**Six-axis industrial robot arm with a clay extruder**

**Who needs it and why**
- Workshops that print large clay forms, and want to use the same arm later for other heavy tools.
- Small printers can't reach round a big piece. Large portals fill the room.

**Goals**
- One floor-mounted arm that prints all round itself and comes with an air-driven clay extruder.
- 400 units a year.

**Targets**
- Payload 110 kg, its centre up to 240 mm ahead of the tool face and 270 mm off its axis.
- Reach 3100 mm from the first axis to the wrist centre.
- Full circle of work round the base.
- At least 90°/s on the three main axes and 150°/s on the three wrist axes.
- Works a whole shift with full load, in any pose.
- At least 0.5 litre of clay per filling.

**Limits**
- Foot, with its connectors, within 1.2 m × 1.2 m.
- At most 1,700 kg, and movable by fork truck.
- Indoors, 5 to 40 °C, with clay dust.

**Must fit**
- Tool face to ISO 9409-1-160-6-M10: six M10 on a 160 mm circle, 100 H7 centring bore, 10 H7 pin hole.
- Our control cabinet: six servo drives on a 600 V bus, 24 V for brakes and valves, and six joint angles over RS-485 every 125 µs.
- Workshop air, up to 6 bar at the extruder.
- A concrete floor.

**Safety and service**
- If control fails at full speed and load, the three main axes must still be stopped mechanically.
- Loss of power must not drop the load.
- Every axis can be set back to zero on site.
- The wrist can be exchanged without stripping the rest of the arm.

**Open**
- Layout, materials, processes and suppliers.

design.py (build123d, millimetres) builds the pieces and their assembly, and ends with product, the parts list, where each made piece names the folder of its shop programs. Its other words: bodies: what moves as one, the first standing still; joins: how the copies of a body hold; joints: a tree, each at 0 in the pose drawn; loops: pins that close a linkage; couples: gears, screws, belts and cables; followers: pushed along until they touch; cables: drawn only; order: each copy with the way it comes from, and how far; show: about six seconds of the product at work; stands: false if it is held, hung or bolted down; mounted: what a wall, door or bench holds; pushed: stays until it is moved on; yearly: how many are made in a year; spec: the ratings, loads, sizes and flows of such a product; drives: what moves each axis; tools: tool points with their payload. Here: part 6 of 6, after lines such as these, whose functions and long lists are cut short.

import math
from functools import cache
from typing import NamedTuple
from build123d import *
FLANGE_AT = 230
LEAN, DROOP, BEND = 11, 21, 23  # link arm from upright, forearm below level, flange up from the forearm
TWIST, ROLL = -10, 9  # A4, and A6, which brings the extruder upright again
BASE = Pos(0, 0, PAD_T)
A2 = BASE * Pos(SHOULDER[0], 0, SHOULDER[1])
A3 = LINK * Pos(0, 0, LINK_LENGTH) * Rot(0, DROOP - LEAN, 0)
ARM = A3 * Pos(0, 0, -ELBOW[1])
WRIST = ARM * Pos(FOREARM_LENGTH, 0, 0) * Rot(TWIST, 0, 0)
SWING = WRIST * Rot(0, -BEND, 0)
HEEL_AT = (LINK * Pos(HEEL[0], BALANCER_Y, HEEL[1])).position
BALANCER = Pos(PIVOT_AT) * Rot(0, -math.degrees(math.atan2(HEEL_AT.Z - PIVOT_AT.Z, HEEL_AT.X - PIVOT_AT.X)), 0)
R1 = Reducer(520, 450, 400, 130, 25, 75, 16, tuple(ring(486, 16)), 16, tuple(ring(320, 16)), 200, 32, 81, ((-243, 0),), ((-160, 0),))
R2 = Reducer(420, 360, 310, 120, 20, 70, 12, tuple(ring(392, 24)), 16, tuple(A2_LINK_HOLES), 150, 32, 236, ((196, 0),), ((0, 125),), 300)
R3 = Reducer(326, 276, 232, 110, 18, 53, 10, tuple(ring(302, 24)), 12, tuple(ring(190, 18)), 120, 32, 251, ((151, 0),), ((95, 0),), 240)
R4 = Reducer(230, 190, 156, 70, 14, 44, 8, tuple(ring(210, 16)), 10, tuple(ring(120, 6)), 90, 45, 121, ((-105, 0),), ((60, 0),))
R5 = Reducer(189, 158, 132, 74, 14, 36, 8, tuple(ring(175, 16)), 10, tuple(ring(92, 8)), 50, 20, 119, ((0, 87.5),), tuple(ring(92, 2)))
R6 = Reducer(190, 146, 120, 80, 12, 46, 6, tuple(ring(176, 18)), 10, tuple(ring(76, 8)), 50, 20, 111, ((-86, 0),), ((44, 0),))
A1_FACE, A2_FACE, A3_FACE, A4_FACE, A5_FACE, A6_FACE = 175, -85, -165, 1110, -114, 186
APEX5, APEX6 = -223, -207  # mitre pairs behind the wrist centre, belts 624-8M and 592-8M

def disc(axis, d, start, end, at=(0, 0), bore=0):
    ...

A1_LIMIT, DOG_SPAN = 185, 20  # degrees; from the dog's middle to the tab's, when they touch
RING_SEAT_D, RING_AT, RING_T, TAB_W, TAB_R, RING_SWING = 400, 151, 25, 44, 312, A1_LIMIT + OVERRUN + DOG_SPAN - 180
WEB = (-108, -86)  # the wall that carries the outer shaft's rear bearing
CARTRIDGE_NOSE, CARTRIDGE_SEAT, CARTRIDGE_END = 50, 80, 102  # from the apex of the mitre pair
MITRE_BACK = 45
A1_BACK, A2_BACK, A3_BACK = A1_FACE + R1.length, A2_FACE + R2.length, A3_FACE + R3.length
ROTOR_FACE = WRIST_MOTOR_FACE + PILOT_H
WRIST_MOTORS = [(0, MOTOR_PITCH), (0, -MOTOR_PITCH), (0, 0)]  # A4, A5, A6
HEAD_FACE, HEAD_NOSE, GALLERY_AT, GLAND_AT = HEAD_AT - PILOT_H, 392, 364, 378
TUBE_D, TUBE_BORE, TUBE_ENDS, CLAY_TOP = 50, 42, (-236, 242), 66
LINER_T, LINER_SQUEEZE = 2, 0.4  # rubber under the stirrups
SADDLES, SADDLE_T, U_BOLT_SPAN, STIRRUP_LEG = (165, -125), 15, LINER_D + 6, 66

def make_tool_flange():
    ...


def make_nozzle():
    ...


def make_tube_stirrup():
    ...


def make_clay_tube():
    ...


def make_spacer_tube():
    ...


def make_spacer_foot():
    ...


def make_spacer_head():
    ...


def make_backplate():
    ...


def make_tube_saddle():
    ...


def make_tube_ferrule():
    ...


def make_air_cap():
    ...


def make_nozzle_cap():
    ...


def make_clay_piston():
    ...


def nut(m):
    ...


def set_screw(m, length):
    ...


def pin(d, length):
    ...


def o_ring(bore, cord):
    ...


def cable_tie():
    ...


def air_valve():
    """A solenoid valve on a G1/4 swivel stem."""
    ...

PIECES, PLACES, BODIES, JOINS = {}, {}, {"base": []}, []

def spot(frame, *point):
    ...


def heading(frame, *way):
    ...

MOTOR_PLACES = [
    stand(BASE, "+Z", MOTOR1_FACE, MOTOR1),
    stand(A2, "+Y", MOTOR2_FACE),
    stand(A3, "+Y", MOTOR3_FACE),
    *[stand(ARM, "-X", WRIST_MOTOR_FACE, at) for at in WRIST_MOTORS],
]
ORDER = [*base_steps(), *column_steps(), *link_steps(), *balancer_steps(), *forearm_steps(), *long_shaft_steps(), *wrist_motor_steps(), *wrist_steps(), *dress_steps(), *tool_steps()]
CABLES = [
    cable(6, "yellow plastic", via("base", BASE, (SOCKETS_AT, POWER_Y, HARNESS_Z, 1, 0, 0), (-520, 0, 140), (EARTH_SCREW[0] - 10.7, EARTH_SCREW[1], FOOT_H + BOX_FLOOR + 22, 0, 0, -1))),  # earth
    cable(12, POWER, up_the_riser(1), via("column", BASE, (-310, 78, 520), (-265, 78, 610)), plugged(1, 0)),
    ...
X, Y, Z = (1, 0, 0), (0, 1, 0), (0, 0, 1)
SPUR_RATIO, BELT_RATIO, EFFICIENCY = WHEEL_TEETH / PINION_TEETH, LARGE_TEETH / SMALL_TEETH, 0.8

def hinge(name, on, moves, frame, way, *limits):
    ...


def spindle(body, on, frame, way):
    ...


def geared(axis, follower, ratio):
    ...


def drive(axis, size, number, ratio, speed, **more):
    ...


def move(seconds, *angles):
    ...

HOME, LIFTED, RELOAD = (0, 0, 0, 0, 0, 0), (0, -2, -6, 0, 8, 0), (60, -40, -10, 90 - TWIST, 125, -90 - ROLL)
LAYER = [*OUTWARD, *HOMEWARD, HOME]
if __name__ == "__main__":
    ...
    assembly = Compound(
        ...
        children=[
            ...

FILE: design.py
            *(PLACES["Cable tie"] * cable_tie()),  # Cable tie
            PLACES["Set screw M12x12"][0] * set_screw(12, 12),  # Set screw M12x12-1
            *(PLACES["Nut M8"] * nut(8)),  # Nut M8
            PLACES["Spacer tube"][0] * make_spacer_tube(),  # Spacer tube-1
            PLACES["Spacer foot"][0] * make_spacer_foot(),  # Spacer foot-1
            PLACES["Spacer head"][0] * make_spacer_head(),  # Spacer head-1
            PLACES["Clay tube"][0] * make_clay_tube(),  # Clay tube-1
            *(PLACES["Tube liner"] * disc("Z", TUBE_D + 2 * LINER_T, 0, SADDLE_T, bore=TUBE_D)),  # Tube liner
            *(PLACES["Tube ferrule"] * make_tube_ferrule()),  # Tube ferrule
            PLACES["Clay piston"][0] * make_clay_piston(),  # Clay piston-1
            PLACES["O-ring 37x3"][0] * o_ring(37, 3),  # O-ring 37x3-1
            PLACES["Clay"][0] * disc("Z", TUBE_BORE, TUBE_ENDS[0] - 2, CLAY_TOP),  # Clay-1
            PLACES["Air cap"][0] * make_air_cap(),  # Air cap-1
            *(PLACES["O-ring 45x3"] * o_ring(45, 3)),  # O-ring 45x3
            PLACES["Nozzle cap"][0] * make_nozzle_cap(),  # Nozzle cap-1
            PLACES["Nozzle"][0] * make_nozzle(),  # Nozzle-1
            PLACES["Air valve"][0] * air_valve(),  # Air valve-1
            PLACES["Tool flange"][0] * make_tool_flange(),  # Tool flange-1
            PLACES["Sealing cap"][0] * disc("Z", 30.2, 0, 8),  # Sealing cap-1
            *(PLACES["Pin 10x20"] * pin(10, 20)),  # Pin 10x20
            PLACES["Backplate"][0] * make_backplate(),  # Backplate-1
            *(PLACES["Tube saddle"] * make_tube_saddle()),  # Tube saddle
            *(PLACES["Tube stirrup"] * make_tube_stirrup()),  # Tube stirrup
            *(PLACES["Nut M6"] * nut(6)),  # Nut M6
        ]
    )

product = {
    "name": "Six-axis industrial robot with clay extruder",
    "yearly": 400,
    "pieces": PIECES,
    "bodies": BODIES,
    "joins": JOINS,
    "joints": [
        # The ranges are the bare robot's. With the extruder on, the controller keeps A5 above -80, clear of dress pack and forearm.
        hinge("A1", "base", "column", BASE * Pos(0, 0, A1_FACE), Z, -A1_LIMIT, A1_LIMIT),
        hinge("A2", "column", "link arm", A2, Y, -56 - LEAN, 90 - LEAN),
        hinge("A3", "link arm", "forearm", A3 * Pos(0, A3_FACE, 0), Y, -119 - (90 + DROOP - LEAN), 155 - (90 + DROOP - LEAN)),
        hinge("A4", "forearm", "wrist", ARM * Pos(A4_FACE, 0, 0), X, -350 - TWIST, 350 - TWIST),
        hinge("A5", "wrist", "swing", WRIST, Y, BEND - 125, BEND + 125),
        hinge("A6", "swing", "flange", SWING * Pos(A6_FACE, 0, 0), X, -350 - ROLL, 350 - ROLL),
        hinge("drag ring", "base", "drag ring", BASE * Pos(0, 0, RING_AT), Z, -RING_SWING, RING_SWING),
        spindle("balancer", "column", BALANCER, Y),
        {"name": "rod", "type": "slide", "on": "balancer", "moves": "rod", "at": spot(BALANCER, GLAND_AT, 0, 0), "axis": heading(BALANCER, *X)},
        spindle("A1 input", "column", BASE * Pos(0, 0, A1_BACK), Z),
        spindle("A1 rotor", "column", MOTOR_PLACES[0], Z),
        spindle("A2 rotor", "column", MOTOR_PLACES[1], Z),
        spindle("A3 rotor", "forearm", MOTOR_PLACES[2], Z),
        spindle("outer shaft", "forearm", ARM * Pos(WEB[0], 0, 0), X),
        spindle("A4 rotor", "forearm", ARM * Pos(ROTOR_FACE, *WRIST_MOTORS[0]), X),
        spindle("A5 input", "swing", WRIST * Pos(0, A5_FACE + R5.seat, 0), Y),
        spindle("A5 cross shaft", "wrist", WRIST * Pos(APEX5, -CARTRIDGE_SEAT, 0), Y),
        spindle("middle shaft", "wrist", WRIST * Pos(APEX5 - MITRE_BACK, 0, 0), X),
        spindle("A5 rotor", "forearm", ARM * Pos(ROTOR_FACE, *WRIST_MOTORS[1]), X),
        spindle("A6 input", "swing", SWING * Pos(CARTRIDGE_SEAT, 0, 0), X),
        spindle("A6 pivot shaft", "swing", SWING * Pos(0, CARTRIDGE_SEAT, 0), Y),
        spindle("A6 cross shaft", "wrist", WRIST * Pos(APEX6, CARTRIDGE_SEAT, 0), Y),
        spindle("A6 rotor", "wrist", WRIST * Pos(APEX6 + MITRE_BACK, 0, 0), X),
    ],
    "followers": [{"joint": "drag ring", "between": ["Drag ring-1", "Stop dog-1"], "pushed": True}],
    "loops": [{"between": ["rod", "link arm"], "at": list(HEEL_AT), "axis": Y}],
    "couples": [
        geared("A1", "A1 input", -R1.ratio),
        {"follows": "A1 rotor", "drive": "A1 input", "ratio": -SPUR_RATIO, "between": ["A1 pinion-1", "A1 wheel-1"]},
        geared("A2", "A2 rotor", R2.ratio),
        geared("A3", "A3 rotor", -R3.ratio),
        geared("A4", "outer shaft", R4.ratio),
        {"follows": "A4 rotor", "drive": "outer shaft", "between": ["Small pulley-1", "A4 pulley-1"], "belt": "Belt 480-1"},
        geared("A5", "A5 input", -R5.ratio),
        {"follows": "A5 cross shaft", "drive": "A5 input", "between": ["Small pulley-3", "Small pulley-4"], "belt": "Belt 624-1"},
        {"follows": "middle shaft", "drive": "A5 cross shaft", "ratio": -1, "between": ["A5 mitre gear-1", "Mitre pinion-1"]},
        {"follows": "A5 rotor", "drive": "middle shaft", "between": ["Small pulley-2", "A5 pulley-1"], "belt": "Belt 480-2"},
        geared("A6", "A6 input", R6.ratio),
        {"follows": "A6 pivot shaft", "drive": "A6 input", "ratio": -1, "between": ["Mitre pinion-3", "A6 mitre gear-2"]},
        {"follows": "A6 cross shaft", "drive": "A6 pivot shaft", "between": ["Small pulley-5", "Small pulley-6"], "belt": "Belt 592-1"},
        {"follows": "A6 rotor", "drive": "A6 cross shaft", "ratio": -1, "between": ["A6 mitre gear-1", "Mitre pinion-2"]},
    ],
    "drives": [
        drive("A1", "Main", 1, R1.ratio * SPUR_RATIO, 110),
        drive("A2", "Shoulder", 1, R2.ratio, 110),  # of 9.4 kNm at full reach the counterbalance carries 5.9; no pose, laden or empty, leaves over 4.2
        drive("A3", "Main", 2, R3.ratio, 100),
        drive("A4", "Wrist", 1, R4.ratio * BELT_RATIO, 170),
        drive("A5", "Wrist", 2, R5.ratio * BELT_RATIO, 170, **{"with": "A4"}),
        # Motor 6 also follows A5, by one turn of its shaft to one of the axis; only A4 is named
        drive("A6", "Wrist", 3, R6.ratio, 238, **{"with": "A4"}),
    ],
    "tools": [{"on": "Tool flange-1", "at": spot(SWING, FLANGE_AT, 0, 0), "payload_kg": 110}],
    # Rails, all from the cabinet: 600 V bus to six drives (main motors 14 A, 36 A peak, on 2.5 mm2; wrist motors 5 A, 14 A peak, on 1 mm2);
    # 24 V 7 A for the six brakes; 24 V 0.5 A for the resolver board; 24 V 0.5 A for the valves.
    # The cabinet fuses each rail, and the board has its own 1 A fuse. The earth pin has a lead of its own to Earth lug-1 on the base.
    # Each motor's three phases, earth and brake pair run in one lead from Power socket-1 to its power plug.
    # Each resolver and thermistor has a screened lead to the board's J1 to J6; the board's J7 goes to Data socket-1.
    # The valves' leads come from Valve socket-1 through the dress pack. The two-channel stop circuit in the cabinet cuts the drives,
    # drops the brakes and lets the air valve vent the cartridge.
    "cables": CABLES,
    "order": ORDER,
    "show": [*[{**move(0.4, *pose), "steady": True} for pose in LAYER], move(0.4, *LIFTED), move(1.5, *RELOAD), move(1.5, *HOME)],
    "stands": False,
    "mounted": [f"Floor pad-{k + 1}" for k in range(4)] + [f"Anchor-{k + 1}" for k in range(12)],
    "spec": {
        "grams": 1263000 + 110000,  # the arm, and an estimate for floor pads, fork pockets, dress plate and extruder
        "mates": [["Tool flange-1", "PCD 160"]],
        "loads": [{"in": "Clay tube-1", "bar": 6}, {"in": "Balancer cylinder-1", "bar": 265}],
    },
}
